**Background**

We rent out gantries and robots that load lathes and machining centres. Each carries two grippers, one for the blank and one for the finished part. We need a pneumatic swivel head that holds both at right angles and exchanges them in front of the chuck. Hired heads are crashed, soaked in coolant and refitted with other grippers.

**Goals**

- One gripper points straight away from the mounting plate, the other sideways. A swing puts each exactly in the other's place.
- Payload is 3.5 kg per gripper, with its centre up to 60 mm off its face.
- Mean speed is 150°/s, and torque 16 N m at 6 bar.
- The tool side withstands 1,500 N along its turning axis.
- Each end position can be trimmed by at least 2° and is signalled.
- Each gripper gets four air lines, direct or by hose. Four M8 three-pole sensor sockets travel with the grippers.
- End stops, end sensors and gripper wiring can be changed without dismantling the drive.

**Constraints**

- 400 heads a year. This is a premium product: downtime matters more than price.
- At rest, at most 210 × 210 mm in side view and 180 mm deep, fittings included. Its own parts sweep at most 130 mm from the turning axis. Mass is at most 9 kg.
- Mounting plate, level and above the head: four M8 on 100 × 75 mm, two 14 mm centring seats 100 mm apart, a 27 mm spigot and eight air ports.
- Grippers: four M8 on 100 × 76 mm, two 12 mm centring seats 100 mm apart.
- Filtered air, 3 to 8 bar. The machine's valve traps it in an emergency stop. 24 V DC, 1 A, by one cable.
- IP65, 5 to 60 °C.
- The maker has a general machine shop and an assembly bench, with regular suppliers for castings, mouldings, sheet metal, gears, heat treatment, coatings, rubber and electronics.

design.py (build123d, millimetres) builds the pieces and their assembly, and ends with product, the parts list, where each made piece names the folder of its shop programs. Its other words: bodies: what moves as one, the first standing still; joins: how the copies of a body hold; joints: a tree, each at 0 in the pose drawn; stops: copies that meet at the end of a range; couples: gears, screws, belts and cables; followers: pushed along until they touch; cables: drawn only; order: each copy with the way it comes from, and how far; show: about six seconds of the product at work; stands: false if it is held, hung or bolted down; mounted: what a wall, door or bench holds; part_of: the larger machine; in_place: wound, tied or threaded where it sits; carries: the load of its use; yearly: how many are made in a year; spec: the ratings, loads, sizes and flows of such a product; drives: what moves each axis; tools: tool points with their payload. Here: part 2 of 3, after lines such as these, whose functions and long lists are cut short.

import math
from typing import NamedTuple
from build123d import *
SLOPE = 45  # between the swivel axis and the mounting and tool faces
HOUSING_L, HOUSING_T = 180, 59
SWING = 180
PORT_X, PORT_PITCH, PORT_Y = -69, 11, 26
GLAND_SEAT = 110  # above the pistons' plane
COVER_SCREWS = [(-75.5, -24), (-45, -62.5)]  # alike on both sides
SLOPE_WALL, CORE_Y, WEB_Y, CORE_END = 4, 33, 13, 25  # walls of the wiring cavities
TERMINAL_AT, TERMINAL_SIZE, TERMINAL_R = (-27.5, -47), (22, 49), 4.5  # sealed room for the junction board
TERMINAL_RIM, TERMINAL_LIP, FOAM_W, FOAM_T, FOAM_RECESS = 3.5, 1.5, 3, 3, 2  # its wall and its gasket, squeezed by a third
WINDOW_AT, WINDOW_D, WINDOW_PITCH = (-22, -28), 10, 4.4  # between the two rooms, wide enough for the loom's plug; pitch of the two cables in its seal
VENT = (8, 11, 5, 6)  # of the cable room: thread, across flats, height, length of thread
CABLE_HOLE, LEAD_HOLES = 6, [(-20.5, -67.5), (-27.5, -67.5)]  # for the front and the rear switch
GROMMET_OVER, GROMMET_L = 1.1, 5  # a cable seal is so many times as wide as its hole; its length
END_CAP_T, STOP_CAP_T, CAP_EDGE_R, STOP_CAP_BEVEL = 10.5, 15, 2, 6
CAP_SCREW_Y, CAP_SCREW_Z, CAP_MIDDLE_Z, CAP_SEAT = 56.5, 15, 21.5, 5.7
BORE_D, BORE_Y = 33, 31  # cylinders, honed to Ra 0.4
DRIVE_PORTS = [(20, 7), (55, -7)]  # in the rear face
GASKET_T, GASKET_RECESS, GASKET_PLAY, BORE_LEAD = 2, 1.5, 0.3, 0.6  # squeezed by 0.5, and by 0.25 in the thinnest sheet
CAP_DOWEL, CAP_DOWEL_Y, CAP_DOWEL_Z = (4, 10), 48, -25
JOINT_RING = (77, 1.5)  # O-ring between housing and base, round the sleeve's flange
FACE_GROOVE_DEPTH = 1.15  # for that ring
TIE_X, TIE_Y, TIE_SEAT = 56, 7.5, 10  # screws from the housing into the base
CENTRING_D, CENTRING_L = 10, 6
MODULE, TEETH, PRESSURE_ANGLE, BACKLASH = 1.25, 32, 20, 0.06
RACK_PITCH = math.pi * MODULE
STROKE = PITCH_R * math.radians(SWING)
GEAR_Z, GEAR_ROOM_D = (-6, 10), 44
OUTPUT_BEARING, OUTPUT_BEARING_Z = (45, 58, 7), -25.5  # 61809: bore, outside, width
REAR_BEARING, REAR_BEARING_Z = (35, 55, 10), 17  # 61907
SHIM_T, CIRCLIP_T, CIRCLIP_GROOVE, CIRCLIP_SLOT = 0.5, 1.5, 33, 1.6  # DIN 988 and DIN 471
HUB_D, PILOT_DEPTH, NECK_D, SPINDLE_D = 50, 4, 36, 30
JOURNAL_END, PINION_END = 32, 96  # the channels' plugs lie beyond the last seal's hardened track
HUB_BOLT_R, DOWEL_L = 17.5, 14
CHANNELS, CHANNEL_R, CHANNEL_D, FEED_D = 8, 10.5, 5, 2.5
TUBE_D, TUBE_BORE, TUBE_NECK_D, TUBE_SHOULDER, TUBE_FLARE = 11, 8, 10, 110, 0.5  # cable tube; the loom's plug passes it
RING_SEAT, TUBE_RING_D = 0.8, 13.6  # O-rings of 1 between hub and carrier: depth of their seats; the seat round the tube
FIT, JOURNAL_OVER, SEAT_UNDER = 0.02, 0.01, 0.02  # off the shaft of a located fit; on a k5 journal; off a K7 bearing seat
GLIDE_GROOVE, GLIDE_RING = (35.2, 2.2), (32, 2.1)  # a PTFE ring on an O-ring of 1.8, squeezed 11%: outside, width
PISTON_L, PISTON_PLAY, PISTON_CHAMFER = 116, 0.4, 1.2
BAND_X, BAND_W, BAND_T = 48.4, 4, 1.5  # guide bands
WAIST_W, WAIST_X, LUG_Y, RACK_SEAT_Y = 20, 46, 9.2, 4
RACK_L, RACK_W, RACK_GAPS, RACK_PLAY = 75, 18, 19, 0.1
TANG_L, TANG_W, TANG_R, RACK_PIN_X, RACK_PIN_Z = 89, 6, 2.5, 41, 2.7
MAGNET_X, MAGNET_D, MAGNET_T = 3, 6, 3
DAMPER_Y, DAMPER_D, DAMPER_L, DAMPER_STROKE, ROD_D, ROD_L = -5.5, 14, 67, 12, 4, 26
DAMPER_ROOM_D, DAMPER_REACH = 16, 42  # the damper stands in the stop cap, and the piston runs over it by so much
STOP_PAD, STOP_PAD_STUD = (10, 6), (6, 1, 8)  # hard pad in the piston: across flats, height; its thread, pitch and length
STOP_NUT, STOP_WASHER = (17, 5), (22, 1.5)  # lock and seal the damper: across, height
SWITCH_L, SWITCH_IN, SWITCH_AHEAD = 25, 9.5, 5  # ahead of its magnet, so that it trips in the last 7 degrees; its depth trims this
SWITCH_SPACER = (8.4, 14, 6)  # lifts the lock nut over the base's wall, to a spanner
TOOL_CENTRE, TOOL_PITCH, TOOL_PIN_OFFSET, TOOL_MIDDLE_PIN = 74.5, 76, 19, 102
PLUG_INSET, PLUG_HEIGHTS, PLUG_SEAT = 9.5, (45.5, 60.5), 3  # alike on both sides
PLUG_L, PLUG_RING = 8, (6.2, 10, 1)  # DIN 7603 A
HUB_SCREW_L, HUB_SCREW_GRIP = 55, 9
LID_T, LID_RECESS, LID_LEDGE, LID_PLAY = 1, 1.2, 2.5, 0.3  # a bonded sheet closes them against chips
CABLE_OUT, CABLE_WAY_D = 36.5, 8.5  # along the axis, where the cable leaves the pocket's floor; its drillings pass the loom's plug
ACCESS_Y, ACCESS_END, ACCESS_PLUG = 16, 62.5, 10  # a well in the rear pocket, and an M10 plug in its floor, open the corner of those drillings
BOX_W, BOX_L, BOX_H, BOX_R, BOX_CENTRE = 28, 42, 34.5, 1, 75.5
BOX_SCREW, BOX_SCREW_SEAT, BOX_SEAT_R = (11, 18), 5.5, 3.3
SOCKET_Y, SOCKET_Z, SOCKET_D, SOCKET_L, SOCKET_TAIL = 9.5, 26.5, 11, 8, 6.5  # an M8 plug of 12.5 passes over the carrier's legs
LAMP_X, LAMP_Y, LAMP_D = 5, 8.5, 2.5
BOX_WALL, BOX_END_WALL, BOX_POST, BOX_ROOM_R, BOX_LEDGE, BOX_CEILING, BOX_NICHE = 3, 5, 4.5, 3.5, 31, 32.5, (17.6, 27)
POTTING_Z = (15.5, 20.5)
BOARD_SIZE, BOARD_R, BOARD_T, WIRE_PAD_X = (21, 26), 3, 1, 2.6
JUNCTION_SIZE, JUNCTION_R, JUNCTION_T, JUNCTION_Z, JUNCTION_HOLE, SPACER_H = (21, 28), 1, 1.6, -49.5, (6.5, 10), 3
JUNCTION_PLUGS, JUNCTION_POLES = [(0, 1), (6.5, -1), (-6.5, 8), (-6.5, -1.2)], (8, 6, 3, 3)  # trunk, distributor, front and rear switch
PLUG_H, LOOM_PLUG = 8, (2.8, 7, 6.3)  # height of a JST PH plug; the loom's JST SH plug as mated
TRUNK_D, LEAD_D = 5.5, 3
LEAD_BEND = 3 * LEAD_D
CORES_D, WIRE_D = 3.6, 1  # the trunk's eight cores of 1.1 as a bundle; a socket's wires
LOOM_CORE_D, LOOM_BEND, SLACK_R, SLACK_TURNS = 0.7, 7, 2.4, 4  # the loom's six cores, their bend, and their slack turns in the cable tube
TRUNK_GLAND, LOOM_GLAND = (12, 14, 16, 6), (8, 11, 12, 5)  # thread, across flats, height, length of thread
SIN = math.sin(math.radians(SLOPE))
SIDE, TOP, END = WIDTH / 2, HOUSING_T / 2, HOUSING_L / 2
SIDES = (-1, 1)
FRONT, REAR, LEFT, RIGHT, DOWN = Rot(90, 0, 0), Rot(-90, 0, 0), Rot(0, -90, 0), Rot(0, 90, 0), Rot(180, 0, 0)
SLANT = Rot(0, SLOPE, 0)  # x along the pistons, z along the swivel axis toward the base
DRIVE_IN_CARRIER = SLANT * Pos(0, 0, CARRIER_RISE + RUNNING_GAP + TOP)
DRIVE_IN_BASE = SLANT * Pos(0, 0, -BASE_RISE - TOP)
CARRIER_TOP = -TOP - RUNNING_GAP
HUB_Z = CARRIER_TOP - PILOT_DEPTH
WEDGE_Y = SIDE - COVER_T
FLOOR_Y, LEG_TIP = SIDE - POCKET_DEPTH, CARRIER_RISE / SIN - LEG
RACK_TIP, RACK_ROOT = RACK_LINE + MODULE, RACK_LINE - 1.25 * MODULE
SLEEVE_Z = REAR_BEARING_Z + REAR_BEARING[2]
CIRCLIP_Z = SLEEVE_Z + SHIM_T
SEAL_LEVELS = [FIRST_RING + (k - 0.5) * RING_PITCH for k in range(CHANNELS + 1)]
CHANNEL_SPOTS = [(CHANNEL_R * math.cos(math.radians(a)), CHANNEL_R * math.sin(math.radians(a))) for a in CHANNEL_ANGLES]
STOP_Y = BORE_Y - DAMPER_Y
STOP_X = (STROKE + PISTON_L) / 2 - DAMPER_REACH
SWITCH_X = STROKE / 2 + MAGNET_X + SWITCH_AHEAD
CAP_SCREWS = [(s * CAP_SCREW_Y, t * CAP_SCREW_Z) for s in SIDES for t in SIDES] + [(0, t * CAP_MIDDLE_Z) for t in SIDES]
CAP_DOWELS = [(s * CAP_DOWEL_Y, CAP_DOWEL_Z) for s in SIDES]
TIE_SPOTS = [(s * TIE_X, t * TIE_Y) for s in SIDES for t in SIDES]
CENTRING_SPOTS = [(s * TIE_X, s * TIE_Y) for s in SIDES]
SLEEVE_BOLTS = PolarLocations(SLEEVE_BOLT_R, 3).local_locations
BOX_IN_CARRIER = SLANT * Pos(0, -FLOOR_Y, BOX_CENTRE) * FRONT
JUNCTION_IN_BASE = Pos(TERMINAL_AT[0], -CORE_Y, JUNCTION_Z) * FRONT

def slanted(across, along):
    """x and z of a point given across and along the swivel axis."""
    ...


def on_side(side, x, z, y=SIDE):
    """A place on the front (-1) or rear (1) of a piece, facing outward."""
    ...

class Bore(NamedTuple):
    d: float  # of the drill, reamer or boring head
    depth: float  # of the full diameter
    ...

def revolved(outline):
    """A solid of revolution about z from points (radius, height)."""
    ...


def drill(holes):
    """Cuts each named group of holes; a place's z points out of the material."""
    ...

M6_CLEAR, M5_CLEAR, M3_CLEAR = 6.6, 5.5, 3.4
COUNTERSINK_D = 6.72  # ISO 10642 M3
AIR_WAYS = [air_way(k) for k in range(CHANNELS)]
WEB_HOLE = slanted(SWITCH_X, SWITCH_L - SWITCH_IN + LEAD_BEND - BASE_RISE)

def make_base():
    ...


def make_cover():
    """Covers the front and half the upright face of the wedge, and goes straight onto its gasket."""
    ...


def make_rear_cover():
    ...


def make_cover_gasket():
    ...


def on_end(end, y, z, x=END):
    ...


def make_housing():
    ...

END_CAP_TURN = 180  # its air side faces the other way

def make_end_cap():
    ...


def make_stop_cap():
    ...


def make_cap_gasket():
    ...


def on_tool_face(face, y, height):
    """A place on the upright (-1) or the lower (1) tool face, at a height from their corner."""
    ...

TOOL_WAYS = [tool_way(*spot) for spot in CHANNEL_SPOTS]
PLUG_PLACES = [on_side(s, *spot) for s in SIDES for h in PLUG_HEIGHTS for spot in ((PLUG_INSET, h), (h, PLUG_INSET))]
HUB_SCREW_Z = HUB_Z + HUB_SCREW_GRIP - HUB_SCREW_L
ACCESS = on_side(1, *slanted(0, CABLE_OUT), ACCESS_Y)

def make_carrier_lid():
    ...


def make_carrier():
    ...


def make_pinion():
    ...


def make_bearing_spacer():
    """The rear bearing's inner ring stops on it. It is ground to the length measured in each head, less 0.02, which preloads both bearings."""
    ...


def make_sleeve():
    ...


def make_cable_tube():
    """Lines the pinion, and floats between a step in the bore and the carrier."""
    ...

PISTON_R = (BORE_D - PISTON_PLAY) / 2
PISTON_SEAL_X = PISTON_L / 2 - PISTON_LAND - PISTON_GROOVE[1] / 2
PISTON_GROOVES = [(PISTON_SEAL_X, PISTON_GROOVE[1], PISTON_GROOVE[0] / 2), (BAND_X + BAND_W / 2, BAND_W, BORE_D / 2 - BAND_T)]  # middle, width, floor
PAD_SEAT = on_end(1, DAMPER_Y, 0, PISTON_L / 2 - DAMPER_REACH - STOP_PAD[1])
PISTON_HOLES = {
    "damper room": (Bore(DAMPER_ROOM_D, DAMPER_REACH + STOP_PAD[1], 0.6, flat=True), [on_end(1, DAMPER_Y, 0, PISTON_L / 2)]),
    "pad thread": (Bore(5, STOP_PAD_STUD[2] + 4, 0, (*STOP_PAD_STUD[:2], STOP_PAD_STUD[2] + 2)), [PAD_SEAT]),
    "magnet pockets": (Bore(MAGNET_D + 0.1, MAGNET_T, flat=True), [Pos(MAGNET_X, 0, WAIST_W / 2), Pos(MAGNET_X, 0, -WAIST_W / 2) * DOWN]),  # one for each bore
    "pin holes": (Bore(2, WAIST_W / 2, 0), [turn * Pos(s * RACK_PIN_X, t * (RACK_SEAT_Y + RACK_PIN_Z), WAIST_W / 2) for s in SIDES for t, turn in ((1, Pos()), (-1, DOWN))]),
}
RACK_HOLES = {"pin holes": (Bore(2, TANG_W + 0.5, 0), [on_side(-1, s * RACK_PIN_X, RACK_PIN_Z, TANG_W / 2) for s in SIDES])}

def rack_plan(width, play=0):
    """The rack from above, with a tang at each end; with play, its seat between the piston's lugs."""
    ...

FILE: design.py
def make_piston():
    seat = rack_plan(BORE_D + WAIST_W, RACK_PLAY)
    with BuildPart() as piston:
        with BuildSketch() as half:
            Rectangle(PISTON_L, PISTON_R, align=(Align.CENTER, Align.MIN))
            chamfer(half.vertices().group_by(Axis.Y)[-1], PISTON_CHAMFER)
            for x, width, floor in PISTON_GROOVES:
                with Locations((x, floor), (-x, floor)):
                    Rectangle(width, width, align=(Align.CENTER, Align.MIN), mode=Mode.SUBTRACT)
        revolve(axis=Axis.X)
        with Locations((0, LUG_Y, 0)):  # room for the pinion
            Box(2 * BAND_X, BORE_D, BORE_D, align=(Align.CENTER, Align.MIN, Align.CENTER), mode=Mode.SUBTRACT)
        with Locations(*[(0, 0, s * (WAIST_W + BORE_D) / 2) for s in SIDES]):
            Box(2 * WAIST_X, 2 * BORE_D, BORE_D, mode=Mode.SUBTRACT)
        extrude(Plane.XZ.offset(-RACK_SEAT_Y) * seat, amount=BORE_D, dir=(0, 1, 0), mode=Mode.SUBTRACT)
        drill(PISTON_HOLES)
    return piston.part


RACK_TOOTHED = (RACK_GAPS - 1) * RACK_PITCH


def make_rack():
    plan, lean = rack_plan(RACK_W), math.tan(math.radians(PRESSURE_ANGLE))
    foot, crest = (RACK_PITCH / 2 - BACKLASH) / 2 + 1.25 * MODULE * lean, (RACK_PITCH / 2 - BACKLASH) / 2 - MODULE * lean
    with BuildPart() as rack:
        extrude(plan, amount=RACK_ROOT, dir=(0, 0, 1))
        with BuildSketch(Plane.XZ):
            with GridLocations(RACK_PITCH, 0, RACK_GAPS - 1, 1):
                Polygon((-foot, RACK_ROOT), (foot, RACK_ROOT), (crest, RACK_TIP), (-crest, RACK_TIP), align=None)
        extrude(amount=RACK_W / 2, both=True)
        drill(RACK_HOLES)
    return rack.part


# ================================================================ distributor and boards
SOCKET_PLACES = [on_end(e, t * SOCKET_Y, SOCKET_Z, BOX_W / 2) for e in SIDES for t in SIDES]
LOOM_GLAND_PLACE = on_side(-1, 0, SOCKET_Z, BOX_L / 2)
LAMP_SPOTS = [(e * LAMP_X, t * LAMP_Y) for e in SIDES for t in SIDES]
BOX_HOLES = {
    "socket threads": (Bore(7.5, BOX_WALL + 5, 0, (8, 0.5, BOX_WALL + 4)), SOCKET_PLACES),
    "gland thread": (Bore(7, BOX_END_WALL + 5, 0, (LOOM_GLAND[0], 1, BOX_END_WALL + 3)), [LOOM_GLAND_PLACE]),
    "lamp holes": (Bore(LAMP_D, BOX_H - BOX_CEILING + 0.5, 0), [Pos(x, y, BOX_H) for x, y in LAMP_SPOTS]),
    "screw holes": (Bore(M3_CLEAR, BOX_H - BOX_SCREW_SEAT + 0.5, 0), [Pos(s * BOX_SCREW[0], s * BOX_SCREW[1]) * DOWN for s in SIDES]),
}


def box_room_sketch():
    """The distributor's inside, with a post at each screw."""
    x, y = BOX_W / 2 - BOX_WALL, BOX_L / 2 - BOX_END_WALL
    half = [(x, -y), (x, y - BOX_POST), (x - BOX_POST, y)]
    with BuildSketch() as room:
        Polygon(*half, *[(-a, -b) for a, b in half], align=None)
        fillet(room.vertices(), BOX_ROOM_R)
    return room.sketch


def box_seat_sketch():
    """Open corners for the two screw heads."""
    with BuildSketch() as seats:
        with Locations(*[(s * (BOX_SCREW[0] + 3 * BOX_SEAT_R), s * (BOX_SCREW[1] + 3 * BOX_SEAT_R)) for s in SIDES]):
            RectangleRounded(8 * BOX_SEAT_R, 8 * BOX_SEAT_R, BOX_SEAT_R)
    return seats.sketch


def make_distributor_body():
    room, seats = box_room_sketch(), box_seat_sketch()
    with BuildPart() as body:
        with BuildSketch():
            RectangleRounded(BOX_W, BOX_L, BOX_R)
        extrude(amount=BOX_H)
        extrude(room, amount=BOX_LEDGE, dir=(0, 0, 1), mode=Mode.SUBTRACT)
        with BuildSketch():  # room for the board's parts
            RectangleRounded(*BOX_NICHE, BOX_ROOM_R)
        extrude(amount=BOX_CEILING, mode=Mode.SUBTRACT)
        extrude(Plane.XY.offset(BOX_H) * seats, amount=BOX_SCREW_SEAT, dir=(0, 0, -1), mode=Mode.SUBTRACT)
        drill(BOX_HOLES)
    return body.part


def make_potting():
    room = box_room_sketch()
    with BuildPart() as resin:
        extrude(Plane.XY.offset(POTTING_Z[0]) * room, amount=POTTING_Z[1] - POTTING_Z[0], dir=(0, 0, 1))
    return resin.part


def make_distributor_board():
    with BuildPart() as board:
        with BuildSketch():
            RectangleRounded(*BOARD_SIZE, BOARD_R)
        extrude(amount=BOARD_T)
    return board.part


def make_junction_board():
    with BuildPart() as board:
        with BuildSketch():
            RectangleRounded(*JUNCTION_SIZE, JUNCTION_R)
            with Locations(*[(s * JUNCTION_HOLE[0], s * JUNCTION_HOLE[1]) for s in SIDES]):
                Circle(1.6, mode=Mode.SUBTRACT)
        extrude(amount=JUNCTION_T)
    return board.part


# ================================================================ bought parts
def ring(bore, outside, height):
    return revolved([(bore / 2, 0), (outside / 2, 0), (outside / 2, height), (bore / 2, height)])


def hexagon(across, start, height):
    with BuildPart() as prism:
        with BuildSketch(Plane.XY.offset(start)):
            RegularPolygon(across / 2, 6, major_radius=False)
        extrude(amount=height)
    return prism.part


def socket_screw(outline, key, top, depth):
    with BuildPart() as screw:
        add(revolved(outline))
        add(hexagon(key, top - depth, depth), mode=Mode.SUBTRACT)
    return screw.part


def make_cap_screw(d, length):  # ISO 4762
    head, key = {5: (8.5, 4), 6: (10, 5)}[d]
    return socket_screw([(0, -length), (0.4 * d, -length), (d / 2, 0.1 * d - length), (d / 2, 0), (head / 2, 0), (head / 2, 0.9 * d), (head / 2 - 0.1 * d, d), (0, d)], key, d, 0.55 * d)


def make_countersunk_screw(length):  # ISO 10642 M3
    return socket_screw([(0, -length), (1.2, -length), (1.5, 0.3 - length), (1.5, 1.5 - COUNTERSINK_D / 2), (COUNTERSINK_D / 2, 0), (0, 0)], 2, 0, 1.3)


def make_set_screw(d, length):  # ISO 4026
    return socket_screw([(0, -length), (0.38 * d, -length), (d / 2, 0.12 * d - length), (d / 2, 0), (0, 0)], d / 2, 0, 0.5 * d)


def make_pan_screw(length):  # ISO 7045 M3
    with BuildPart() as screw:
        add(revolved([(0, -length), (1.15, -length), (1.5, 0.36 - length), (1.5, 0), (2.8, 0), (2.8, 1.1), (2.4, 1.9), (1.6, 2.4), (0, 2.4)]))
        with Locations((0, 0, 2.4)):
            Box(3, 0.7, 2.6, mode=Mode.SUBTRACT)
            Box(0.7, 3, 2.6, mode=Mode.SUBTRACT)
    return screw.part


def make_side_plug():
    return socket_screw([(0, -PLUG_L), (2.4, -PLUG_L), (3, 0.6 - PLUG_L), (3, 0), (5.25, 0), (5.25, 1.9), (4.8, 2.4), (0, 2.4)], 3, 2.4, 3.5)


def make_nut(d, across, height):
    with BuildPart() as nut:
        add(hexagon(across, 0, height))
        add(revolved([(d / 2, 0), (across / 2, 0), (0.58 * across, 0.045 * across), (0.58 * across, height - 0.045 * across), (across / 2, height), (d / 2, height)]), mode=Mode.INTERSECT)
    return nut.part


def make_dowel(d, length):  # ISO 2338
    return revolved([(0, 0), (0.4 * d, 0), (d / 2, 0.1 * d), (d / 2, length - 0.1 * d), (0.4 * d, length), (0, length)])


def make_spring_pin():  # ISO 8752
    with BuildPart() as pin:
        add(ring(1.2, 2, WAIST_W))
        Box(0.24, 2, WAIST_W, align=(Align.CENTER, Align.MAX, Align.MIN), mode=Mode.SUBTRACT)
    return pin.part


def make_centring_sleeve():
    inner, outer = M6_CLEAR / 2, (CENTRING_D - FIT) / 2
    return revolved([(inner, 0), (outer - 0.4, 0), (outer, 0.4), (outer, CENTRING_L - 0.4), (outer - 0.4, CENTRING_L), (inner, CENTRING_L)])


def make_o_ring(bore, cord):
    with BuildPart() as seal:
        Torus((bore + cord) / 2, cord / 2)
    return seal.part


def make_guide_band():
    with BuildPart() as band:
        add(ring(BORE_D - 2 * BAND_T, BORE_D - 0.06, BAND_W - 0.1))
        Box(BORE_D, 1, 3 * BAND_W, align=(Align.MIN, Align.CENTER, Align.CENTER), mode=Mode.SUBTRACT)
    return band.part


def make_wiper():
    """The lip faces outward: it keeps dirt out, and lets air that leaks into the gear room escape."""
    hub, seat, height = HUB_D / 2, OUTPUT_BEARING[1] / 2 + 0.1, OUTPUT_BEARING_Z + TOP
    return revolved([(hub - 0.1, 0.5), (hub + 0.4, 0.3), (hub + 2.2, 2), (hub + 2.8, 0), (seat, 0), (seat, height), (hub + 2.2, height), (hub + 1.6, 2.8), (hub - 0.1, 1)])


def bearing_ring(size, outer):
    bore, outside, width = size
    pitch, ball = (bore + outside) / 4, (outside - bore) * 0.27
    edges = (pitch + 0.35 * ball, outside / 2) if outer else (bore / 2, pitch - 0.35 * ball)
    with BuildPart() as race:
        with BuildSketch(Plane.XZ):
            with Locations((edges[0], 0)):
                Rectangle(edges[1] - edges[0], width, align=Align.MIN)
            chamfer(vertices(), 0.3)
            with Locations((pitch, width / 2)):
                Circle(0.51 * ball, mode=Mode.SUBTRACT)
        revolve(axis=Axis.Z)
    return race.part


def bearing_balls(size, count):
    bore, outside, width = size
    pitch, ball = (bore + outside) / 4, (outside - bore) * 0.27
    with BuildPart() as balls:
        with BuildSketch(Plane.XZ):
            with Locations((pitch, width / 2 + 0.2 * ball)):
                Rectangle(0.35 * ball, 0.8 * ball)
        revolve(axis=Axis.Z)
        with Locations((0, 0, width / 2)), PolarLocations(pitch, count):
            Sphere(ball / 2)
    return balls.part


def make_circlip():  # DIN 471 35 x 1.5
    inner, back, lug, gap = CIRCLIP_GROOVE / 2, 3.9, 5.6, 5
    with BuildPart() as clip:
        with BuildSketch():
            with Locations((0, 0.2 * back)):
                Circle(inner + 0.8 * back)
            Rectangle(3 * gap, inner + lug, align=(Align.CENTER, Align.MAX))
            Circle(inner + lug, mode=Mode.INTERSECT)
            Circle(inner, mode=Mode.SUBTRACT)
            Rectangle(gap, 2 * inner, align=(Align.CENTER, Align.MAX), mode=Mode.SUBTRACT)
            with Locations((-gap, -inner - 2.4), (gap, -inner - 2.4)):
                Circle(1.25, mode=Mode.SUBTRACT)
        extrude(amount=CIRCLIP_T)
    return clip.part


def make_damper_body():
    """Its face is the hard stop; a key in its outer end sets it, and takes it out with the cap in place."""
    r, rod = DAMPER_D / 2, ROD_D / 2 + 0.03
    with BuildPart() as body:
        add(revolved([(0, -DAMPER_L), (r - 0.6, -DAMPER_L), (r, 0.6 - DAMPER_L), (r, -1), (r - 1, 0), (rod, 0), (rod, -ROD_L), (0, -ROD_L)]))
        add(hexagon(5, -DAMPER_L, 4), mode=Mode.SUBTRACT)
    return body.part


def make_stop_pad():
    """Screwed tight on its collar, on the floor of the damper's room."""
    (across, height), (d, _, length) = STOP_PAD, STOP_PAD_STUD
    with BuildPart() as pad:
        add(revolved([(0, -length), (0.4 * d, -length), (d / 2, 0.1 * d - length), (d / 2, 0), (across / 2, 0), (across / 2, height - 0.3), (across / 2 - 0.3, height), (0, height)]))
        add(hexagon(across, 0, height - 1))
    return pad.part


def make_damper_rod():
    return revolved([(0, -ROD_L), (ROD_D / 2, -ROD_L), (ROD_D / 2, -0.4), (ROD_D / 2 - 0.4, 0), (0, 0)])


def make_magnet():
    with BuildPart() as magnet:
        Cylinder(MAGNET_D / 2, MAGNET_T, align=(Align.CENTER, Align.CENTER, Align.MIN))
        chamfer(magnet.edges().filter_by(GeomType.CIRCLE), 0.2)
    return magnet.part


def make_end_switch():
    return revolved([(0, 0), (3.5, 0), (4, 0.5), (4, SWITCH_L - 3), (3.2, SWITCH_L - 3), (2.2, SWITCH_L), (0, SWITCH_L)])


THROTTLE_ARM, THROTTLE_STEM = (20, 9), 7  # reach and height of the hose socket; length of the thread
PORT_RING = (10.2, 14, 1)  # DIN 7603 A


def make_throttle():
    """Banjo body on a G1/8 stem, with its adjusting screw on top and a push-in socket for 6 mm hose."""
    reach, height = THROTTLE_ARM
    with BuildPart() as valve:
        add(revolved([(0, -THROTTLE_STEM), (4.3, -THROTTLE_STEM), (4.864, 0.6 - THROTTLE_STEM), (4.864, 0), (7, 0), (7, 16), (2.5, 16), (2.5, 24), (0, 24)]))
        add(hexagon(12, 16, 4))
        with BuildSketch(Plane.YZ):
            with Locations((0, height)):
                Circle(5.5)
        extrude(amount=reach)
        drill({"stem": (Bore(4, THROTTLE_STEM + height + 2, 0), [Pos(0, 0, -THROTTLE_STEM) * DOWN]), "hose": (Bore(4, reach, 0, seat=(6, 12)), [Pos(reach, 0, height) * RIGHT])})
        with Locations((0, 0, 24)):
            Box(6, 0.8, 3, mode=Mode.SUBTRACT)
    return valve.part


def make_gland(size, cable):
    """Body, seal and dome nut as tightened on the cable."""
    thread, across, height, length = size
    bore, throat, r = cable / 2 + 0.05, thread / 2 - 1.7, across / 2
    with BuildPart() as gland:
        add(hexagon(across, 0, 0.25 * height))
        add(hexagon(across, 0.35 * height, 0.4 * height))
        add(revolved([(0, -length), (thread / 2, -length), (thread / 2, 0), (r - 1, 0.1), (r - 1, 0.5 * height), (r - 0.2, 0.75 * height), (r - 0.7, 0.9 * height), (r - 2, height), (0, height)]))
        add(revolved([(0, -thread), (throat, -thread), (throat, 0.5 * height), (bore, 0.6 * height), (bore, height), (0, height)]), mode=Mode.SUBTRACT)
    return gland.part


def make_vent():
    """A membrane lies under its head: air passes, water doesn't."""
    thread, across, height, length = VENT
    with BuildPart() as vent:
        add(revolved([(1.5, -length), (thread / 2, -length), (thread / 2, 0), (across / 2 - 0.5, 0), (across / 2 - 0.5, height - 1), (across / 2 - 1.5, height), (0, height), (0, 2), (1.5, 2)]))
        add(hexagon(across, 0, height / 2))
    return vent.part


def make_cable_seal(hole, *cables):
    """A rubber plug for one cable, or for two side by side."""
    with BuildPart() as seal:
        with BuildSketch():
            Circle(GROMMET_OVER * hole / 2)
            for k, d in enumerate(cables):
                with Locations(((k - (len(cables) - 1) / 2) * WINDOW_PITCH, 0)):
                    Circle(d / 2, mode=Mode.SUBTRACT)
        extrude(amount=-GROMMET_L)
    return seal.part


def make_socket_shell():  # IEC 61076-2-104, M8 x 1 inside
    r = SOCKET_D / 2
    return revolved([(2.7, -BOX_WALL), (4, -BOX_WALL), (4, 0), (r, 0), (r, 3), (r - 0.5, 3.3), (r - 0.5, 3.9), (r, 4.2), (r, SOCKET_L - 0.4), (r - 0.4, SOCKET_L), (4, SOCKET_L), (4, 2), (2.7, 2)])


def make_socket_insert():
    with BuildPart() as insert:
        add(revolved([(0, -4), (2.68, -4), (2.68, SOCKET_L - 0.5), (0, SOCKET_L - 0.5)]))
        with PolarLocations(1.7, 3, 30):
            Cylinder(0.5, SOCKET_TAIL, align=(Align.CENTER, Align.CENTER, Align.MAX))
            with Locations((0, 0, SOCKET_L)):
                Hole(0.52, 6)
    return insert.part


def make_socket_cap():
    return revolved([(2.9, -4.5), (4, -4.5), (4, 0), (6, 0), (6, 2.2), (5.4, 3), (3, 3), (3, 2.2), (0, 2.2), (0, 0), (2.9, 0)])


def make_light_pipe():
    return revolved([(0, BOX_CEILING - BOX_H - 0.5), (LAMP_D / 2 - FIT, BOX_CEILING - BOX_H - 0.5), (LAMP_D / 2 - FIT, 0), (LAMP_D / 2 - 0.4, 0.2), (0, 0.2)])


def make_board_plug(poles):
    """JST PH header with its keyed plug in place; the contacts are clicked in once their cable is threaded."""
    with BuildPart() as plug:
        Box(4.5, 2 * poles + 1.9, 6, align=(Align.CENTER, Align.CENTER, Align.MIN))
        Box(3.4, 2 * poles + 0.6, PLUG_H, align=(Align.CENTER, Align.CENTER, Align.MIN))
    return plug.part


def make_loom_plug():
    """JST SH header with its keyed plug in place; the plug goes through every hole on the loom's way."""
    with BuildPart() as plug:
        Box(2.9, 8, 4.25, align=(Align.CENTER, Align.CENTER, Align.MIN))
        Box(*LOOM_PLUG, align=(Align.CENTER, Align.CENTER, Align.MIN))
    return plug.part


# ================================================================ places in the product
DRIVE = DRIVE_IN_CARRIER
BASE = DRIVE * DRIVE_IN_BASE.inverse()
BOX = BOX_IN_CARRIER
JUNCTION = BASE * JUNCTION_IN_BASE * Pos(0, 0, SPACER_H)
PISTONS = [DRIVE * Pos(STROKE / 2, -BORE_Y), DRIVE * Pos(-STROKE / 2, BORE_Y) * DOWN]  # the front one stands on its stop
END_CAP = DRIVE * Plane((-END, 0, 0), (0, -1, 0), (-1, 0, 0)).location
STOP_CAP = DRIVE * Plane.YZ.offset(END).location
DAMPERS = [DRIVE * Pos(STOP_X, s * STOP_Y) * LEFT for s in SIDES]
THROTTLES = [DRIVE * on_side(1, x, z) * Pos(0, 0, PORT_RING[2]) * Rot(0, 0, -90) for x, z in DRIVE_PORTS]
SWITCHES = [DRIVE * Pos(SWITCH_X, s * BORE_Y, TOP - SWITCH_IN) for s in SIDES]
GLAND = DRIVE * Pos(0, 0, GLAND_SEAT)
LOOM_SEALS = [on_side(-1, *slanted(0, CABLE_OUT), FLOOR_Y), DRIVE * Pos(0, 0, HUB_Z - RING_SEAT)]
LOOM_CORES_D = 3 * LOOM_CORE_D
JUNCTION_SCREWS = [JUNCTION * Pos(s * JUNCTION_HOLE[0], s * JUNCTION_HOLE[1]) for s in SIDES]

if __name__ == "__main__":
    piston, rack, spring_pin, magnet, band = make_piston(), make_rack(), make_spring_pin(), make_magnet(), make_guide_band()
    damper, rod, pad, gasket, throttle, switch = make_damper_body(), make_damper_rod(), make_stop_pad(), make_cap_gasket(), make_throttle(), make_end_switch()
    piston_seal, shaft_seal, sleeve_seal, port_seal = make_o_ring(29, 2), make_o_ring(31.5, 1.8), make_o_ring(39.5, 1.5), make_o_ring(5, 1)
    cap_screw, tie_screw, hub_screw = make_cap_screw(5, 20), make_cap_screw(6, 60), make_cap_screw(6, HUB_SCREW_L)
    flat_screw, board_screw, box_screw = make_countersunk_screw(8), make_pan_screw(10), make_pan_screw(35)
    channel_plug, cross_plug, side_plug = make_set_screw(6, 6), make_set_screw(4, 4), make_side_plug()
    glide_ring, plug_washer, stop_seal, stop_nut = ring(SPINDLE_D - FIT, *GLIDE_RING), ring(*PLUG_RING), ring(DAMPER_D, *STOP_WASHER), make_nut(DAMPER_D, *STOP_NUT)
    cable_seal, loom_seal = make_cable_seal(CABLE_HOLE, LEAD_D), make_cable_seal(CABLE_WAY_D, LEAD_D)
    lock_nut, dowel, cap_dowel, centring, spacer = make_nut(8, 13, 4), make_dowel(6, DOWEL_L), make_dowel(*CAP_DOWEL), make_centring_sleeve(), ring(3.2, 6, SPACER_H)
    shell, insert, socket_cap, light_pipe, switch_plug = make_socket_shell(), make_socket_insert(), make_socket_cap(), make_light_pipe(), make_board_plug(JUNCTION_POLES[2])
    assembly = Compound(children=[
        BASE * make_base(),  # Base-1
        BASE * make_cover(),  # Cover-1
        BASE * make_rear_cover(),  # Rear cover-1
        BASE * on_side(-1, 0, 0, WEDGE_Y - FOAM_RECESS) * make_cover_gasket(),  # Cover gasket-1
        *[BASE * on_side(s, x, z) * flat_screw for s in SIDES for x, z in COVER_SCREWS],  # Cover screw
        *[BASE * on_side(*way, CORE_Y) * cross_plug for way in AIR_WAYS],  # Cross hole plug
        GLAND * make_gland(TRUNK_GLAND, TRUNK_D),  # Trunk gland-1
        BASE * on_side(1, *WINDOW_AT, CORE_Y) * make_vent(),  # Vent-1
        BASE * on_side(-1, *WINDOW_AT, CORE_Y) * Rot(0, 0, -SLOPE) * make_cable_seal(WINDOW_D, CORES_D, LOOM_CORES_D),  # Window seal-1
        *[BASE * on_side(-1, *spot, CORE_Y) * cable_seal for spot in LEAD_HOLES],  # Cable seal
        JUNCTION * make_junction_board(),  # Junction board-1
        *[place * Pos(0, 0, -SPACER_H) * spacer for place in JUNCTION_SCREWS],  # Board spacer
        *[place * Pos(0, 0, JUNCTION_T) * board_screw for place in JUNCTION_SCREWS],  # Board screw
        JUNCTION * Pos(*JUNCTION_PLUGS[0], JUNCTION_T) * make_board_plug(JUNCTION_POLES[0]),  # Trunk connector-1
        JUNCTION * Pos(*JUNCTION_PLUGS[1], JUNCTION_T) * make_loom_plug(),  # Distributor connector-1
        *[JUNCTION * Pos(*spot, JUNCTION_T) * switch_plug for spot in JUNCTION_PLUGS[2:]],  # Switch connector
        DRIVE * make_housing(),  # Housing-1
        DRIVE * Pos(0, 0, TOP - FACE_GROOVE_DEPTH / 2) * make_o_ring(*JOINT_RING),  # Joint seal-1
        *[DRIVE * Pos(x, y, TIE_SEAT - TOP) * DOWN * tie_screw for x, y in TIE_SPOTS],  # Tie screw
        *[DRIVE * Pos(x, y, TOP - CENTRING_L / 2) * centring for x, y in CENTRING_SPOTS],  # Centring sleeve
        END_CAP * make_end_cap(),  # End cap-1
        STOP_CAP * make_stop_cap(),  # Stop cap-1
        *[cap * Pos(0, 0, GASKET_RECESS - GASKET_T) * gasket for cap in (END_CAP * Rot(0, 0, END_CAP_TURN), STOP_CAP)],  # Cap gasket
        *[cap * Pos(x, y, t - CAP_SEAT) * cap_screw for cap, t in ((END_CAP, END_CAP_T), (STOP_CAP, STOP_CAP_T)) for x, y in CAP_SCREWS],  # Cap screw
        *[cap * Pos(x, y, -CAP_DOWEL[1] / 2) * cap_dowel for cap in (END_CAP, STOP_CAP) for x, y in CAP_DOWELS],  # Cap dowel
        *[place * damper for place in DAMPERS],  # Damper body
        *[place * Pos(0, 0, out) * rod for place, out in zip(DAMPERS, (0, DAMPER_STROKE))],  # Damper rod
        *[STOP_CAP * Pos(s * STOP_Y, 0, STOP_CAP_T) * stop_seal for s in SIDES],  # Stop seal
        *[STOP_CAP * Pos(s * STOP_Y, 0, STOP_CAP_T + STOP_WASHER[1]) * stop_nut for s in SIDES],  # Stop nut
        *[place * throttle for place in THROTTLES],  # Throttle valve
        *[place * DOWN * ring(*PORT_RING) for place in THROTTLES],  # Throttle washer
        *[place * switch for place in SWITCHES],  # End switch
        *[place * Pos(0, 0, SWITCH_IN) * ring(*SWITCH_SPACER) for place in SWITCHES],  # Switch spacer
        *[place * Pos(0, 0, SWITCH_IN + SWITCH_SPACER[2]) * lock_nut for place in SWITCHES],  # Switch nut
        *[place * piston for place in PISTONS],  # Piston
        *[place * Pos(0, RACK_SEAT_Y) * REAR * rack for place in PISTONS],  # Rack
        *[place * Pos(s * RACK_PIN_X, RACK_SEAT_Y + RACK_PIN_Z, -WAIST_W / 2) * spring_pin for place in PISTONS for s in SIDES],  # Rack pin
        *[place * turn * Pos(MAGNET_X, 0, WAIST_W / 2 - MAGNET_T) * magnet for place, turn in zip(PISTONS, (Pos(), DOWN))],  # Switch magnet
        *[place * on_end(e, 0, 0, PISTON_SEAL_X) * piston_seal for place in PISTONS for e in SIDES],  # Piston seal
        *[place * on_end(e, 0, 0, BAND_X + 0.05) * band for place in PISTONS for e in SIDES],  # Guide band
        *[place * PAD_SEAT * pad for place in PISTONS],  # Stop pad
        DRIVE * make_pinion(),  # Pinion-1
        *[DRIVE * Pos(*spot, PINION_END) * channel_plug for spot in CHANNEL_SPOTS],  # Channel plug
        DRIVE * Pos(0, 0, HUB_Z) * make_cable_tube(),  # Cable tube-1
        DRIVE * Pos(0, 0, HUB_Z + RING_SEAT / 2) * make_o_ring(TUBE_D, 1),  # Tube seal-1
        DRIVE * Pos(0, 0, -TOP) * make_wiper(),  # Wiper-1
        DRIVE * Pos(0, 0, OUTPUT_BEARING_Z) * bearing_ring(OUTPUT_BEARING, True),  # Output bearing outer ring-1
        DRIVE * Pos(0, 0, OUTPUT_BEARING_Z) * bearing_ring(OUTPUT_BEARING, False),  # Output bearing inner ring-1
        DRIVE * Pos(0, 0, OUTPUT_BEARING_Z) * bearing_balls(OUTPUT_BEARING, 22),  # Output bearing balls-1
        DRIVE * Pos(0, 0, GEAR_Z[1]) * make_bearing_spacer(),  # Bearing spacer-1
        DRIVE * Pos(0, 0, REAR_BEARING_Z) * bearing_ring(REAR_BEARING, True),  # Rear bearing outer ring-1
        DRIVE * Pos(0, 0, REAR_BEARING_Z) * bearing_ring(REAR_BEARING, False),  # Rear bearing inner ring-1
        DRIVE * Pos(0, 0, REAR_BEARING_Z) * bearing_balls(REAR_BEARING, 14),  # Rear bearing balls-1
        DRIVE * Pos(0, 0, SLEEVE_Z) * ring(REAR_BEARING[0] + 0.1, 45, SHIM_T),  # Shim-1
        DRIVE * Pos(0, 0, CIRCLIP_Z) * make_circlip(),  # Circlip-1
        DRIVE * make_sleeve(),  # Feed-through sleeve-1
        *[DRIVE * Pos(0, 0, TOP) * place * flat_screw for place in SLEEVE_BOLTS],  # Sleeve screw
        *[DRIVE * Pos(0, 0, z) * shaft_seal for z in SEAL_LEVELS],  # Rotary seal
        *[DRIVE * Pos(0, 0, z - GLIDE_RING[1] / 2) * glide_ring for z in SEAL_LEVELS],  # Glide ring
        *[DRIVE * Pos(0, 0, z) * sleeve_seal for z in SEAL_LEVELS],  # Sleeve seal
        Pos(0, 0, 0) * make_carrier(),  # Carrier-1
        DRIVE * Pos(0, 0, CARRIER_TOP - LID_RECESS) * make_carrier_lid(),  # Carrier lid-1
        ACCESS * make_set_screw(ACCESS_PLUG, ACCESS_PLUG),  # Access plug-1
        *[DRIVE * Pos(s * HUB_BOLT_R, 0, HUB_SCREW_Z) * DOWN * hub_screw for s in SIDES],  # Hub screw

        *[DRIVE * Pos(0, s * HUB_BOLT_R, HUB_Z - DOWEL_L / 2) * dowel for s in SIDES],  # Hub dowel
        *[DRIVE * Pos(*spot, HUB_Z - RING_SEAT / 2) * port_seal for spot in CHANNEL_SPOTS],  # Port seal
        *[place * Pos(0, 0, -PLUG_SEAT) * plug_washer for place in PLUG_PLACES],  # Plug washer
        *[place * Pos(0, 0, PLUG_RING[2] - PLUG_SEAT) * side_plug for place in PLUG_PLACES],  # Side plug
        *[place * loom_seal for place in LOOM_SEALS],  # Loom seal
        BOX * make_distributor_body(),  # Distributor body-1
        BOX * Pos(0, 0, BOX_LEDGE - BOARD_T) * make_distributor_board(),  # Distributor board-1
        BOX * make_potting(),  # Potting-1
        *[BOX * Pos(x, y, BOX_H) * light_pipe for x, y in LAMP_SPOTS],  # Light pipe
        *[BOX * place * shell for place in SOCKET_PLACES],  # Sensor socket shell
        *[BOX * place * insert for place in SOCKET_PLACES],  # Sensor socket insert
        *[BOX * place * Pos(0, 0, SOCKET_L) * socket_cap for place in SOCKET_PLACES],  # Socket cap
        BOX * LOOM_GLAND_PLACE * make_gland(LOOM_GLAND, LEAD_D),  # Distributor gland-1
        *[BOX * Pos(s * BOX_SCREW[0], s * BOX_SCREW[1], BOX_H - BOX_SCREW_SEAT) * box_screw for s in SIDES],  # Distributor screw
    ])


# ================================================================ the product
def point(frame, x=0, y=0, z=0):
    return [round(v, 4) for v in (frame * Pos(x, y, z)).position]


def way(frame, x=0, y=0, z=0):
    return [round(v, 6) for v in ((frame * Pos(x, y, z)).position - frame.position).normalized()]


def via(body, frame, spot, heading):
    return [body, point(frame, *spot), way(frame, *heading)]


def copies(name, first, last=None):
    return [f"{name}-{k}" for k in (range(first, last + 1) if last else range(1, first + 1))]


def made(folder, material, finish, **more):
    return {"folder": folder, "material": material, "finish": finish, **more}


def bought(name, material, finish, grams, *threads, **more):
    return {"bought": name, "material": material, "finish": finish, "grams": grams, **({"threads": list(threads)} if threads else {}), **more}


def thread(male, d, pitch, start, end, x=0):
    return {"male": male, "d": d, "pitch": pitch, "from": [x, 0, start], "to": [x, 0, end]}


def put(names, source, travel):
    return {"put": [names] if isinstance(names, str) else names, "from": source, "travel": travel}


UP_AXIS, DOWN_AXIS, TO_STOP, TO_END = way(DRIVE, z=1), way(DRIVE, z=-1), way(DRIVE, x=1), way(DRIVE, x=-1)
TO_FRONT, TO_REAR = [0, -1, 0], [0, 1, 0]
ALUMINIUM, GEAR_STEEL = "aluminium 6061-T6", "case-hardening steel 16MnCr5"
HARD_ANODISED, CAP_ANODISED = "#aca08f hard anodised aluminium", "#b3aaa0 hard anodised aluminium"
OUTPUT_NAME, REAR_NAME = "deep-groove ball bearing 61809, 45 x 58 x 7, 6.1 kN static", "deep-groove ball bearing 61907, 35 x 55 x 10, 7.8 kN static"
DAMPER_NAME = "hydraulic shock absorber M14x1, stroke 12, 33 J, spring return, integral stop, for air chambers to 10 bar"
SOCKET_NAME = "circular connector M8 A, 3 pins, female, screw-in M8x0.5, 60 V, 3 A, IP67"
OUTPUT_PARTS = [f"Output bearing {part}-1" for part in ("outer ring", "inner ring", "balls")]
REAR_PARTS = [f"Rear bearing {part}-1" for part in ("outer ring", "inner ring", "balls")]
CONNECTORS = ["Trunk connector-1", "Distributor connector-1", *copies("Switch connector", 2)]
LOCKED = [("Channel plug", CHANNELS, "Pinion-1"), ("Hub screw", 2, "Pinion-1"), ("Cap screw", 12, "Housing-1"), ("Sleeve screw", 3, "Housing-1"),
          ("Cross hole plug", CHANNELS, "Base-1"), ("Tie screw", 4, "Base-1"), ("Cover screw", 4, "Base-1"), ("Board screw", 2, "Base-1"), ("Trunk gland", 1, "Base-1"),
          ("Vent", 1, "Base-1"), ("Access plug", 1, "Carrier-1"), ("Distributor screw", 2, "Carrier-1"), ("Sensor socket shell", 4, "Distributor body-1"), ("Distributor gland", 1, "Distributor body-1")]


def piston_parts(n):
    return [f"Piston-{n}", f"Rack-{n}", f"Switch magnet-{n}", f"Stop pad-{n}"] + [c for name in ("Rack pin", "Piston seal", "Guide band") for c in copies(name, 2 * n - 1, 2 * n)]


def piston_steps(n):
    """No seal may pass the opening for the pinion, so the piston goes in with its leading groove bare."""
    entry, far = (TO_STOP, TO_END) if n == 1 else (TO_END, TO_STOP)
    trailing, leading = (2, 1) if n == 1 else (3, 4)
    return [
        {"group": f"piston {n}", "steps": [
            {"put": [f"Piston-{n}"]},
            put(f"Rack-{n}", way(PISTONS[n - 1], y=1), 20),
            put(copies("Rack pin", 2 * n - 1, 2 * n), UP_AXIS, 30),
            put(f"Switch magnet-{n}", UP_AXIS, 12),
            put(f"Stop pad-{n}", TO_STOP, DAMPER_REACH + 20),
            put(f"Guide band-{leading}", far, 20), put(f"Guide band-{trailing}", entry, 20), put(f"Piston seal-{trailing}", entry, 20)]},
        put(f"@piston {n}", entry, HOUSING_L),
        put(f"Piston seal-{leading}", far, STROKE + 15)]  # the piston is pushed on until that groove stands out of the far end, and back


def arch(hole, k, bend, plug_h=PLUG_H):
    """Out of a hole in the floor of the terminal room, and over into plug k."""
    start, end = Vector(hole[0] - TERMINAL_AT[0], hole[1] - JUNCTION_Z), Vector(JUNCTION_PLUGS[k])
    along, top, up = (end - start).normalized(), Vector(0, 0, JUNCTION_T + plug_h), Vector(0, 0, 1)
    crown = [start + along * bend, end - along * bend] if (end - start).length > 2 * bend + 2 else [(start + end) / 2]
    return [via("base", JUNCTION, start - up * (SPACER_H + GROMMET_L), up), via("base", JUNCTION, start + top, up),
            *[via("base", JUNCTION, spot + top + up * bend, along) for spot in crown], via("base", JUNCTION, end + top, -up)]


def to_window(y, z, up, bend, swing, hole):
    """From along the swivel axis, upward (1) or downward (-1), over the spindle's end at the height z, and into line with a hole of the window's seal."""
    turn, across = DRIVE * Pos(0, y, z) * Rot(0, 0, swing), (hole[0] - hole[1]) * SIN
    return [via("base", turn, (0, 0, -up * bend), (0, 0, up)), via("base", turn, (0, -bend, 0), (0, -1, 0)), via("base", DRIVE, (across, -SPINDLE_D / 2, z), (0, -1, 0))]


def slack_turns(first, last):
    """The loom's loose cores in the cable tube, by quarter turns; they begin and end on its rear wall."""
    rise = (last - first) / (4 * SLACK_TURNS)
    return [via("base", DRIVE * Rot(0, 0, 90 * k), (0, SLACK_R, first + k * rise), (-SLACK_R * math.pi / 2, 0, rise)) for k in range(4 * SLACK_TURNS + 1)]


def switch_lead(n, passes):
    """From an end switch to the rear of the web, and through the base to its plug."""
    x, z = LEAD_HOLES[n - 1]
    return {"d": LEAD_D, "finish": "black rubber", "through": [
        via("base", SWITCHES[n - 1], (0, 0, SWITCH_L), (0, 0, 1)), *passes, via("base", BASE, (x, WEB_Y, z), (0, -1, 0)), *arch((x, z), 1 + n, LEAD_BEND)]}


def drive_flow(n, side):
    """From a throttle valve to one of the two opposite chambers that it feeds."""
    end = side * (-1, 1)[n]
    return {"of": "air", "bar": 8, "in": point(THROTTLES[n], THROTTLE_ARM[0] - 2, 0, THROTTLE_ARM[1]), "out": point(DRIVE, end * (END - 0.3), side * BORE_Y, BORE_D / 4), "bore": 2.5}


def gripper_flow(k):
    (side, x, _), (face, y, height, _) = AIR_WAYS[k], TOOL_WAYS[k]
    return {"of": "air", "bar": 8, "in": point(BASE, x, side * PORT_Y, -2), "out": point(on_tool_face(face, y, height), z=-2), "bore": 2}


OUTLET = SLANT * Pos(0, 0, CABLE_OUT)
WEB_TURN, WEB_HEADING = (Vector(WEB_HOLE) + Vector(LEAD_HOLES[0])) / 2, (LEAD_HOLES[0][0] - WEB_HOLE[0], 0, LEAD_HOLES[0][1] - WEB_HOLE[1])

product = {
    "name": "Pneumatic 45 degree swivel head for two grippers",
    "yearly": 400,
    "pieces": {
        "Base": made("base", ALUMINIUM, HARD_ANODISED),
        "Cover": made("cover", "aluminium 5052-H32", HARD_ANODISED),
        "Rear cover": made("rear_cover", "aluminium 5052-H32", HARD_ANODISED),
        "Cover gasket": made("cover_gasket", "foam", "black foam"),  # closed-cell CR, self-adhesive
        "Housing": made("housing", ALUMINIUM, HARD_ANODISED),
        "End cap": made("end_cap", ALUMINIUM, CAP_ANODISED),
        "Stop cap": made("stop_cap", ALUMINIUM, CAP_ANODISED),
        "Cap gasket": made("cap_gasket", "rubber NBR", "black rubber"),
        "Carrier": made("carrier", ALUMINIUM, HARD_ANODISED),
        "Carrier lid": made("carrier_lid", "aluminium 5052-H32", HARD_ANODISED),
        "Pinion": made("pinion", GEAR_STEEL, "ground steel"),
        "Piston": made("piston", "aluminium 7075-T6", "#6f6a60 hard anodised aluminium"),
        "Rack": made("rack", GEAR_STEEL, "steel"),
        "Feed-through sleeve": made("sleeve", ALUMINIUM, "#6f6a60 hard anodised aluminium"),
        "Bearing spacer": made("bearing_spacer", "alloy steel 42CrMo4", "ground steel"),
        "Cable tube": made("cable_tube", "acetal (POM)", "white plastic"),
        "Distributor body": made("distributor_body", ALUMINIUM, "#57546b anodised aluminium"),
        "Distributor board": made("distributor_board", "FR4", "green"),
        "Junction board": made("junction_board", "FR4", "green"),
        "Cap screw": {"bought": "ISO4762 M5x20", "finish": "blackened steel"},
        "Tie screw": {"bought": "ISO4762 M6x60"},
        "Hub screw": {"bought": f"ISO4762 M6x{HUB_SCREW_L}"},
        "Cover screw": {"bought": "ISO10642 M3x8", "finish": "stainless steel"},
        "Sleeve screw": {"bought": "ISO10642 M3x8"},
        "Board screw": {"bought": "ISO7045 M3x10"},
        "Distributor screw": {"bought": "ISO7045 M3x35", "finish": "stainless steel"},
        "Cross hole plug": {"bought": "ISO4026 M4x4"},
        "Channel plug": {"bought": "ISO4026 M6x6"},
        "Access plug": {"bought": "ISO4026 M10x10", "finish": "stainless steel"},
        "Switch nut": {"bought": "ISO4035 M8x1"},
        "Hub dowel": {"bought": "ISO2338 6x14"},
        "Cap dowel": {"bought": "ISO2338 4x10"},
        "Switch magnet": {"bought": "MAGNET 6x3"},
        "Piston seal": {"bought": "ORING 29x2", "material": "rubber NBR"},
        "Joint seal": {"bought": "ORING 77x1.5", "material": "rubber NBR"},
        "Tube seal": {"bought": "ORING 11x1", "material": "rubber NBR"},
        "Rotary seal": {"bought": "ORING 31.5x1.8", "material": "rubber NBR"},
        "Sleeve seal": {"bought": "ORING 39.5x1.5", "material": "rubber NBR"},
        "Port seal": {"bought": "ORING 5x1", "material": "rubber NBR"},
        "Output bearing outer ring": bought(OUTPUT_NAME, "bearing steel", "ground steel", 18),
        "Output bearing inner ring": bought(OUTPUT_NAME, "bearing steel", "ground steel", 15),
        "Output bearing balls": bought(OUTPUT_NAME, "steel balls in a brass cage", "brass", 6),
        "Rear bearing outer ring": bought(REAR_NAME, "bearing steel", "ground steel", 36),
        "Rear bearing inner ring": bought(REAR_NAME, "bearing steel", "ground steel", 27),
        "Rear bearing balls": bought(REAR_NAME, "steel balls in a brass cage", "brass", 13),
        "Shim": bought("shim ring 35 x 45 x 0.5, steel, DIN 988", "steel", "steel", 2.4),  # the nominal one; 0.3 to 1.1 are picked and paired to fill the gap under the circlip within 0.05
        "Circlip": bought("shaft circlip DIN 471 35 x 1.5, groove 33 x 1.6", "spring steel", "blackened spring steel", 4, flexible=True),
        "Wiper": bought("single-lip sealing ring G 50 x 58 x 4, NBR", "rubber NBR", "black rubber", 4.5),
        "Glide ring": bought("rotary glide ring for a 30 shaft, groove 35.2 x 2.2, filled PTFE", "PTFE", "dark grey plastic", 0.4, flexible=True),
        "Guide band": bought("slit guide band 33 x 30 x 4, filled PTFE", "PTFE", "brown plastic", 1.2, flexible=True),
        "Rack pin": bought("slotted spring pin ISO 8752 2 x 20, heavy duty, 2.82 kN", "spring steel", "oiled spring steel", 0.3, flexible=True),
        "Centring sleeve": bought("centring sleeve 10 h6 x 6 for M6, hardened", "steel", "ground steel", 2),
        "Damper body": bought(DAMPER_NAME, "steel", "blackened steel", 58, thread(True, DAMPER_D, 1, 0, -DAMPER_L)),
        "Damper rod": bought(DAMPER_NAME, "steel", "chrome", 2.5),
        "Stop nut": bought("lock nut M14x1 for a shock absorber, 17 across flats, 5 high", "steel", "zinc steel", 4, thread(False, DAMPER_D, 1, 0, STOP_NUT[1])),
        "Stop seal": bought("thread sealing washer M14, 22 x 1.5, steel with a bonded NBR lip that fills the thread", "steel", "zinc steel", 2),
        "Stop pad": bought("rest pad with a stud M6 x 8, 10 across flats, 6 high, case-hardened and ground", "case-hardening steel", "ground steel", 5.5, thread(True, *STOP_PAD_STUD[:2], 0, -STOP_PAD_STUD[2])),
        "Side plug": bought("collar screw plug M6 x 8, head 10.5, hexagon socket 3, 10 bar", "stainless steel 316", "nickel", 2.8, thread(True, 6, 1, 0, -PLUG_L)),
        "Plug washer": bought("flat sealing ring DIN 7603 6 x 10 x 1, aluminium, for M6", "aluminium", "aluminium", 0.1),
        "Throttle valve": bought("flow control elbow G1/8, 6 mm tube, no check valve: throttles inlet and exhaust, 10 bar", "brass", "nickel", 20, thread(True, 9.728, 0.907, 0, -THROTTLE_STEM)),
        "Throttle washer": bought("flat sealing ring DIN 7603 10 x 14 x 1, aluminium, for G1/8", "aluminium", "aluminium", 0.2),
        "Switch spacer": bought("round spacer M8 x 6, bore 8.4, outside 14, aluminium", "aluminium", "aluminium", 1.6),
        "End switch": bought("magnetic proximity switch M8x1 x 25, PNP normally open, 3 mT, 24 V 0.1 A, IP67", "brass", "nickel", 6, thread(True, 8, 1, 0, SWITCH_L - 3)),
        "Trunk gland": bought("low brass cable gland M12 x 1.5, cable 3 to 6.5 mm, IP68", "brass", "nickel", 12, thread(True, 12, 1.5, 0, -TRUNK_GLAND[3])),
        "Distributor gland": bought("brass cable gland M8 x 1, cable 2 to 4 mm, IP68", "brass", "nickel", 6, thread(True, 8, 1, 0, -LOOM_GLAND[3])),
        "Cable seal": bought("cable seal grommet 6 x 5 for 3 mm cable, NBR", "rubber NBR", "black rubber", 0.1),
        "Loom seal": bought("slit cable seal grommet 8.5 x 5 for 3 mm cable, NBR", "rubber NBR", "black rubber", 0.3),
        "Window seal": bought("slit cable seal grommet 10 x 5 for a 3.6 and a 2.1 mm cable, NBR", "rubber NBR", "black rubber", 0.4),
        "Vent": bought("pressure vent plug M8x1 with an oil-repellent PTFE membrane, IP67", "brass", "nickel", 4, thread(True, VENT[0], 1, 0, -VENT[3])),
        "Sensor socket shell": bought(SOCKET_NAME, "brass", "nickel", 4, thread(True, 8, 0.5, 0, -BOX_WALL), thread(False, 8, 1, 2, SOCKET_L)),
        "Sensor socket insert": bought(SOCKET_NAME, "PA6", "black plastic", 0.5),
        "Socket cap": bought("screw cap for an M8 socket", "PA6", "black plastic", 0.5, thread(True, 8, 1, 0, -4.5)),
        "Light pipe": bought("light pipe 2.5 x 2.5", "PC", "white plastic", 0.02),
        "Potting": bought("water-clear polyurethane potting resin", "polyurethane", "clear", 9),
        "Board spacer": bought("nylon spacer sleeve 3.2 x 6 x 3", "PA6", "white plastic", 0.1),
        "Trunk connector": bought("JST PH header and keyed plug, 8 poles, 100 V 2 A", "PA6", "white plastic", 0.7),
        "Distributor connector": bought("JST SH header and keyed plug, 6 poles, 50 V 1 A", "PA6", "white plastic", 0.2),
        "Switch connector": bought("JST PH header and keyed plug, 3 poles, 100 V 2 A", "PA6", "white plastic", 0.3),
    },
    "bodies": {
        "base": ["Base-1", "Housing-1"],
        "carrier": ["Carrier-1", "Pinion-1", "Cable tube-1", "Output bearing inner ring-1", "Rear bearing inner ring-1", "Shim-1", "Circlip-1",
                    "Bearing spacer-1", "Tube seal-1", "Carrier lid-1", "Access plug-1",
                    "Distributor body-1", "Distributor board-1", "Potting-1", "Distributor gland-1",
                    *[c for name in ("Channel plug", "Port seal", "Side plug", "Plug washer") for c in copies(name, CHANNELS)],
                    *[c for name in ("Light pipe", "Sensor socket shell", "Sensor socket insert", "Socket cap") for c in copies(name, 4)],
                    *[c for name in ("Hub screw", "Hub dowel", "Distributor screw", "Loom seal") for c in copies(name, 2)]],
        "front piston": piston_parts(1),
        "rear piston": piston_parts(2),
        "front damper rod": ["Damper rod-1"],
        "rear damper rod": ["Damper rod-2"],
    },
    "joins": [
        *[[f"Rack pin-{k}", f"{name}-{(k + 1) // 2}", "press"] for k in range(1, 5) for name in ("Piston", "Rack")],
        *[[f"{name} bearing inner ring-1", "Pinion-1", "press"] for name in ("Output", "Rear")],
        *[[f"{name} bearing outer ring-1", "Housing-1", "press"] for name in ("Output", "Rear")],  # they drop into the warmed housing; shoulders and the circlip carry the thrust
        ["Wiper-1", "Housing-1", "press"],
        *[[f"Glide ring-{k}", f"Rotary seal-{k}", "press"] for k in range(1, CHANNELS + 2)],  # each O-ring is squeezed round its glide ring
        *[[c, "Carrier-1", "press"] for c in copies("Loom seal", 2)],
        *[[c, "Base-1", "press"] for c in ("Window seal-1", *copies("Cable seal", 2))],
        *[[f"{name}-{n}", f"Piston-{n}", "glue"] for name in ("Switch magnet", "Stop pad") for n in (1, 2)],  # on the pad it is thread locker
        ["Cover gasket-1", "Base-1", "glue"],
        ["Carrier lid-1", "Carrier-1", "glue"],  # an oil-proof sealing adhesive, on the ledge and round the hub
        *[[c, "Distributor body-1", "glue"] for c in ("Distributor board-1", "Potting-1", *copies("Light pipe", 4))],
        *[[c, host, "glue"] for name, count, host in LOCKED for c in copies(name, count)],  # thread locker, which also seals and lets go under a key
        *[[c, "Junction board-1", "solder"] for c in CONNECTORS],  # the headers are soldered, and their plugs pull out
    ],
    "joints": [
        {"name": "swivel", "type": "hinge", "on": "base", "moves": "carrier", "at": point(DRIVE), "axis": DOWN_AXIS, "range": [0, SWING]},  # as set; one turn of a damper shifts its end by 3 degrees, either way
        {"name": "front stroke", "type": "slide", "on": "base", "moves": "front piston", "at": point(PISTONS[0]), "axis": TO_STOP, "range": [-STROKE, 0]},
        {"name": "rear stroke", "type": "slide", "on": "base", "moves": "rear piston", "at": point(PISTONS[1]), "axis": TO_STOP, "range": [0, STROKE]},
        {"name": "front damper", "type": "slide", "on": "base", "moves": "front damper rod", "at": point(DAMPERS[0]), "axis": TO_END, "range": [0, DAMPER_STROKE]},
        {"name": "rear damper", "type": "slide", "on": "base", "moves": "rear damper rod", "at": point(DAMPERS[1]), "axis": TO_END, "range": [-DAMPER_STROKE, 0]},
    ],
    "couples": [
        {"follows": "front stroke", "drive": "swivel", "ratio": -STROKE / SWING, "between": ["Rack-1", "Pinion-1"]},
        {"follows": "rear stroke", "drive": "swivel", "ratio": STROKE / SWING, "between": ["Rack-2", "Pinion-1"]},
    ],
    "followers": [{"joint": f"{side} damper", "between": [f"Damper rod-{n}", f"Stop pad-{n}"], "toward": 1} for n, side in ((1, "front"), (2, "rear"))],
    "stops": [{"joint": "swivel", "at": at, "between": [f"Stop pad-{n}", f"Damper body-{n}"]} for n, at in ((1, 0), (2, SWING))],
    # Two 33 mm pistons on a 20 mm pitch radius give 20.5 N m at 6 bar and 27.4 at 8. At 6 bar the piston seals take 1.5, the nine glide rings 0.9,
    #   and bands, teeth, wiper and bearings 1.3, which leaves 16.8. Bores, seals, teeth and bearings are greased for life.
    # At each end one piston stands on its damper's face, and the other presses the play out of the teeth. The air puts 16.4 J at most into a damper.
    # The throttles also meter the air in, so the first swing of a vented head arrives with about 13 J more, at 8 bar and full load: 30 of the damper's 33 J.
    "drives": [{"joint": "swivel", "by": ["Housing-1", "Piston-1"], "rated": 16, "peak": 21, "speed": 150, "brake": False}],  # both pistons drive
    # The load's centre may lie 60 off the face; with the other face bare it then asks 2.3 N m. Here it is put on the face
    "tools": [{"on": "Carrier-1", "at": point(on_tool_face(face, 0, TOOL_CENTRE)), "payload_kg": 3.5} for face in SIDES],
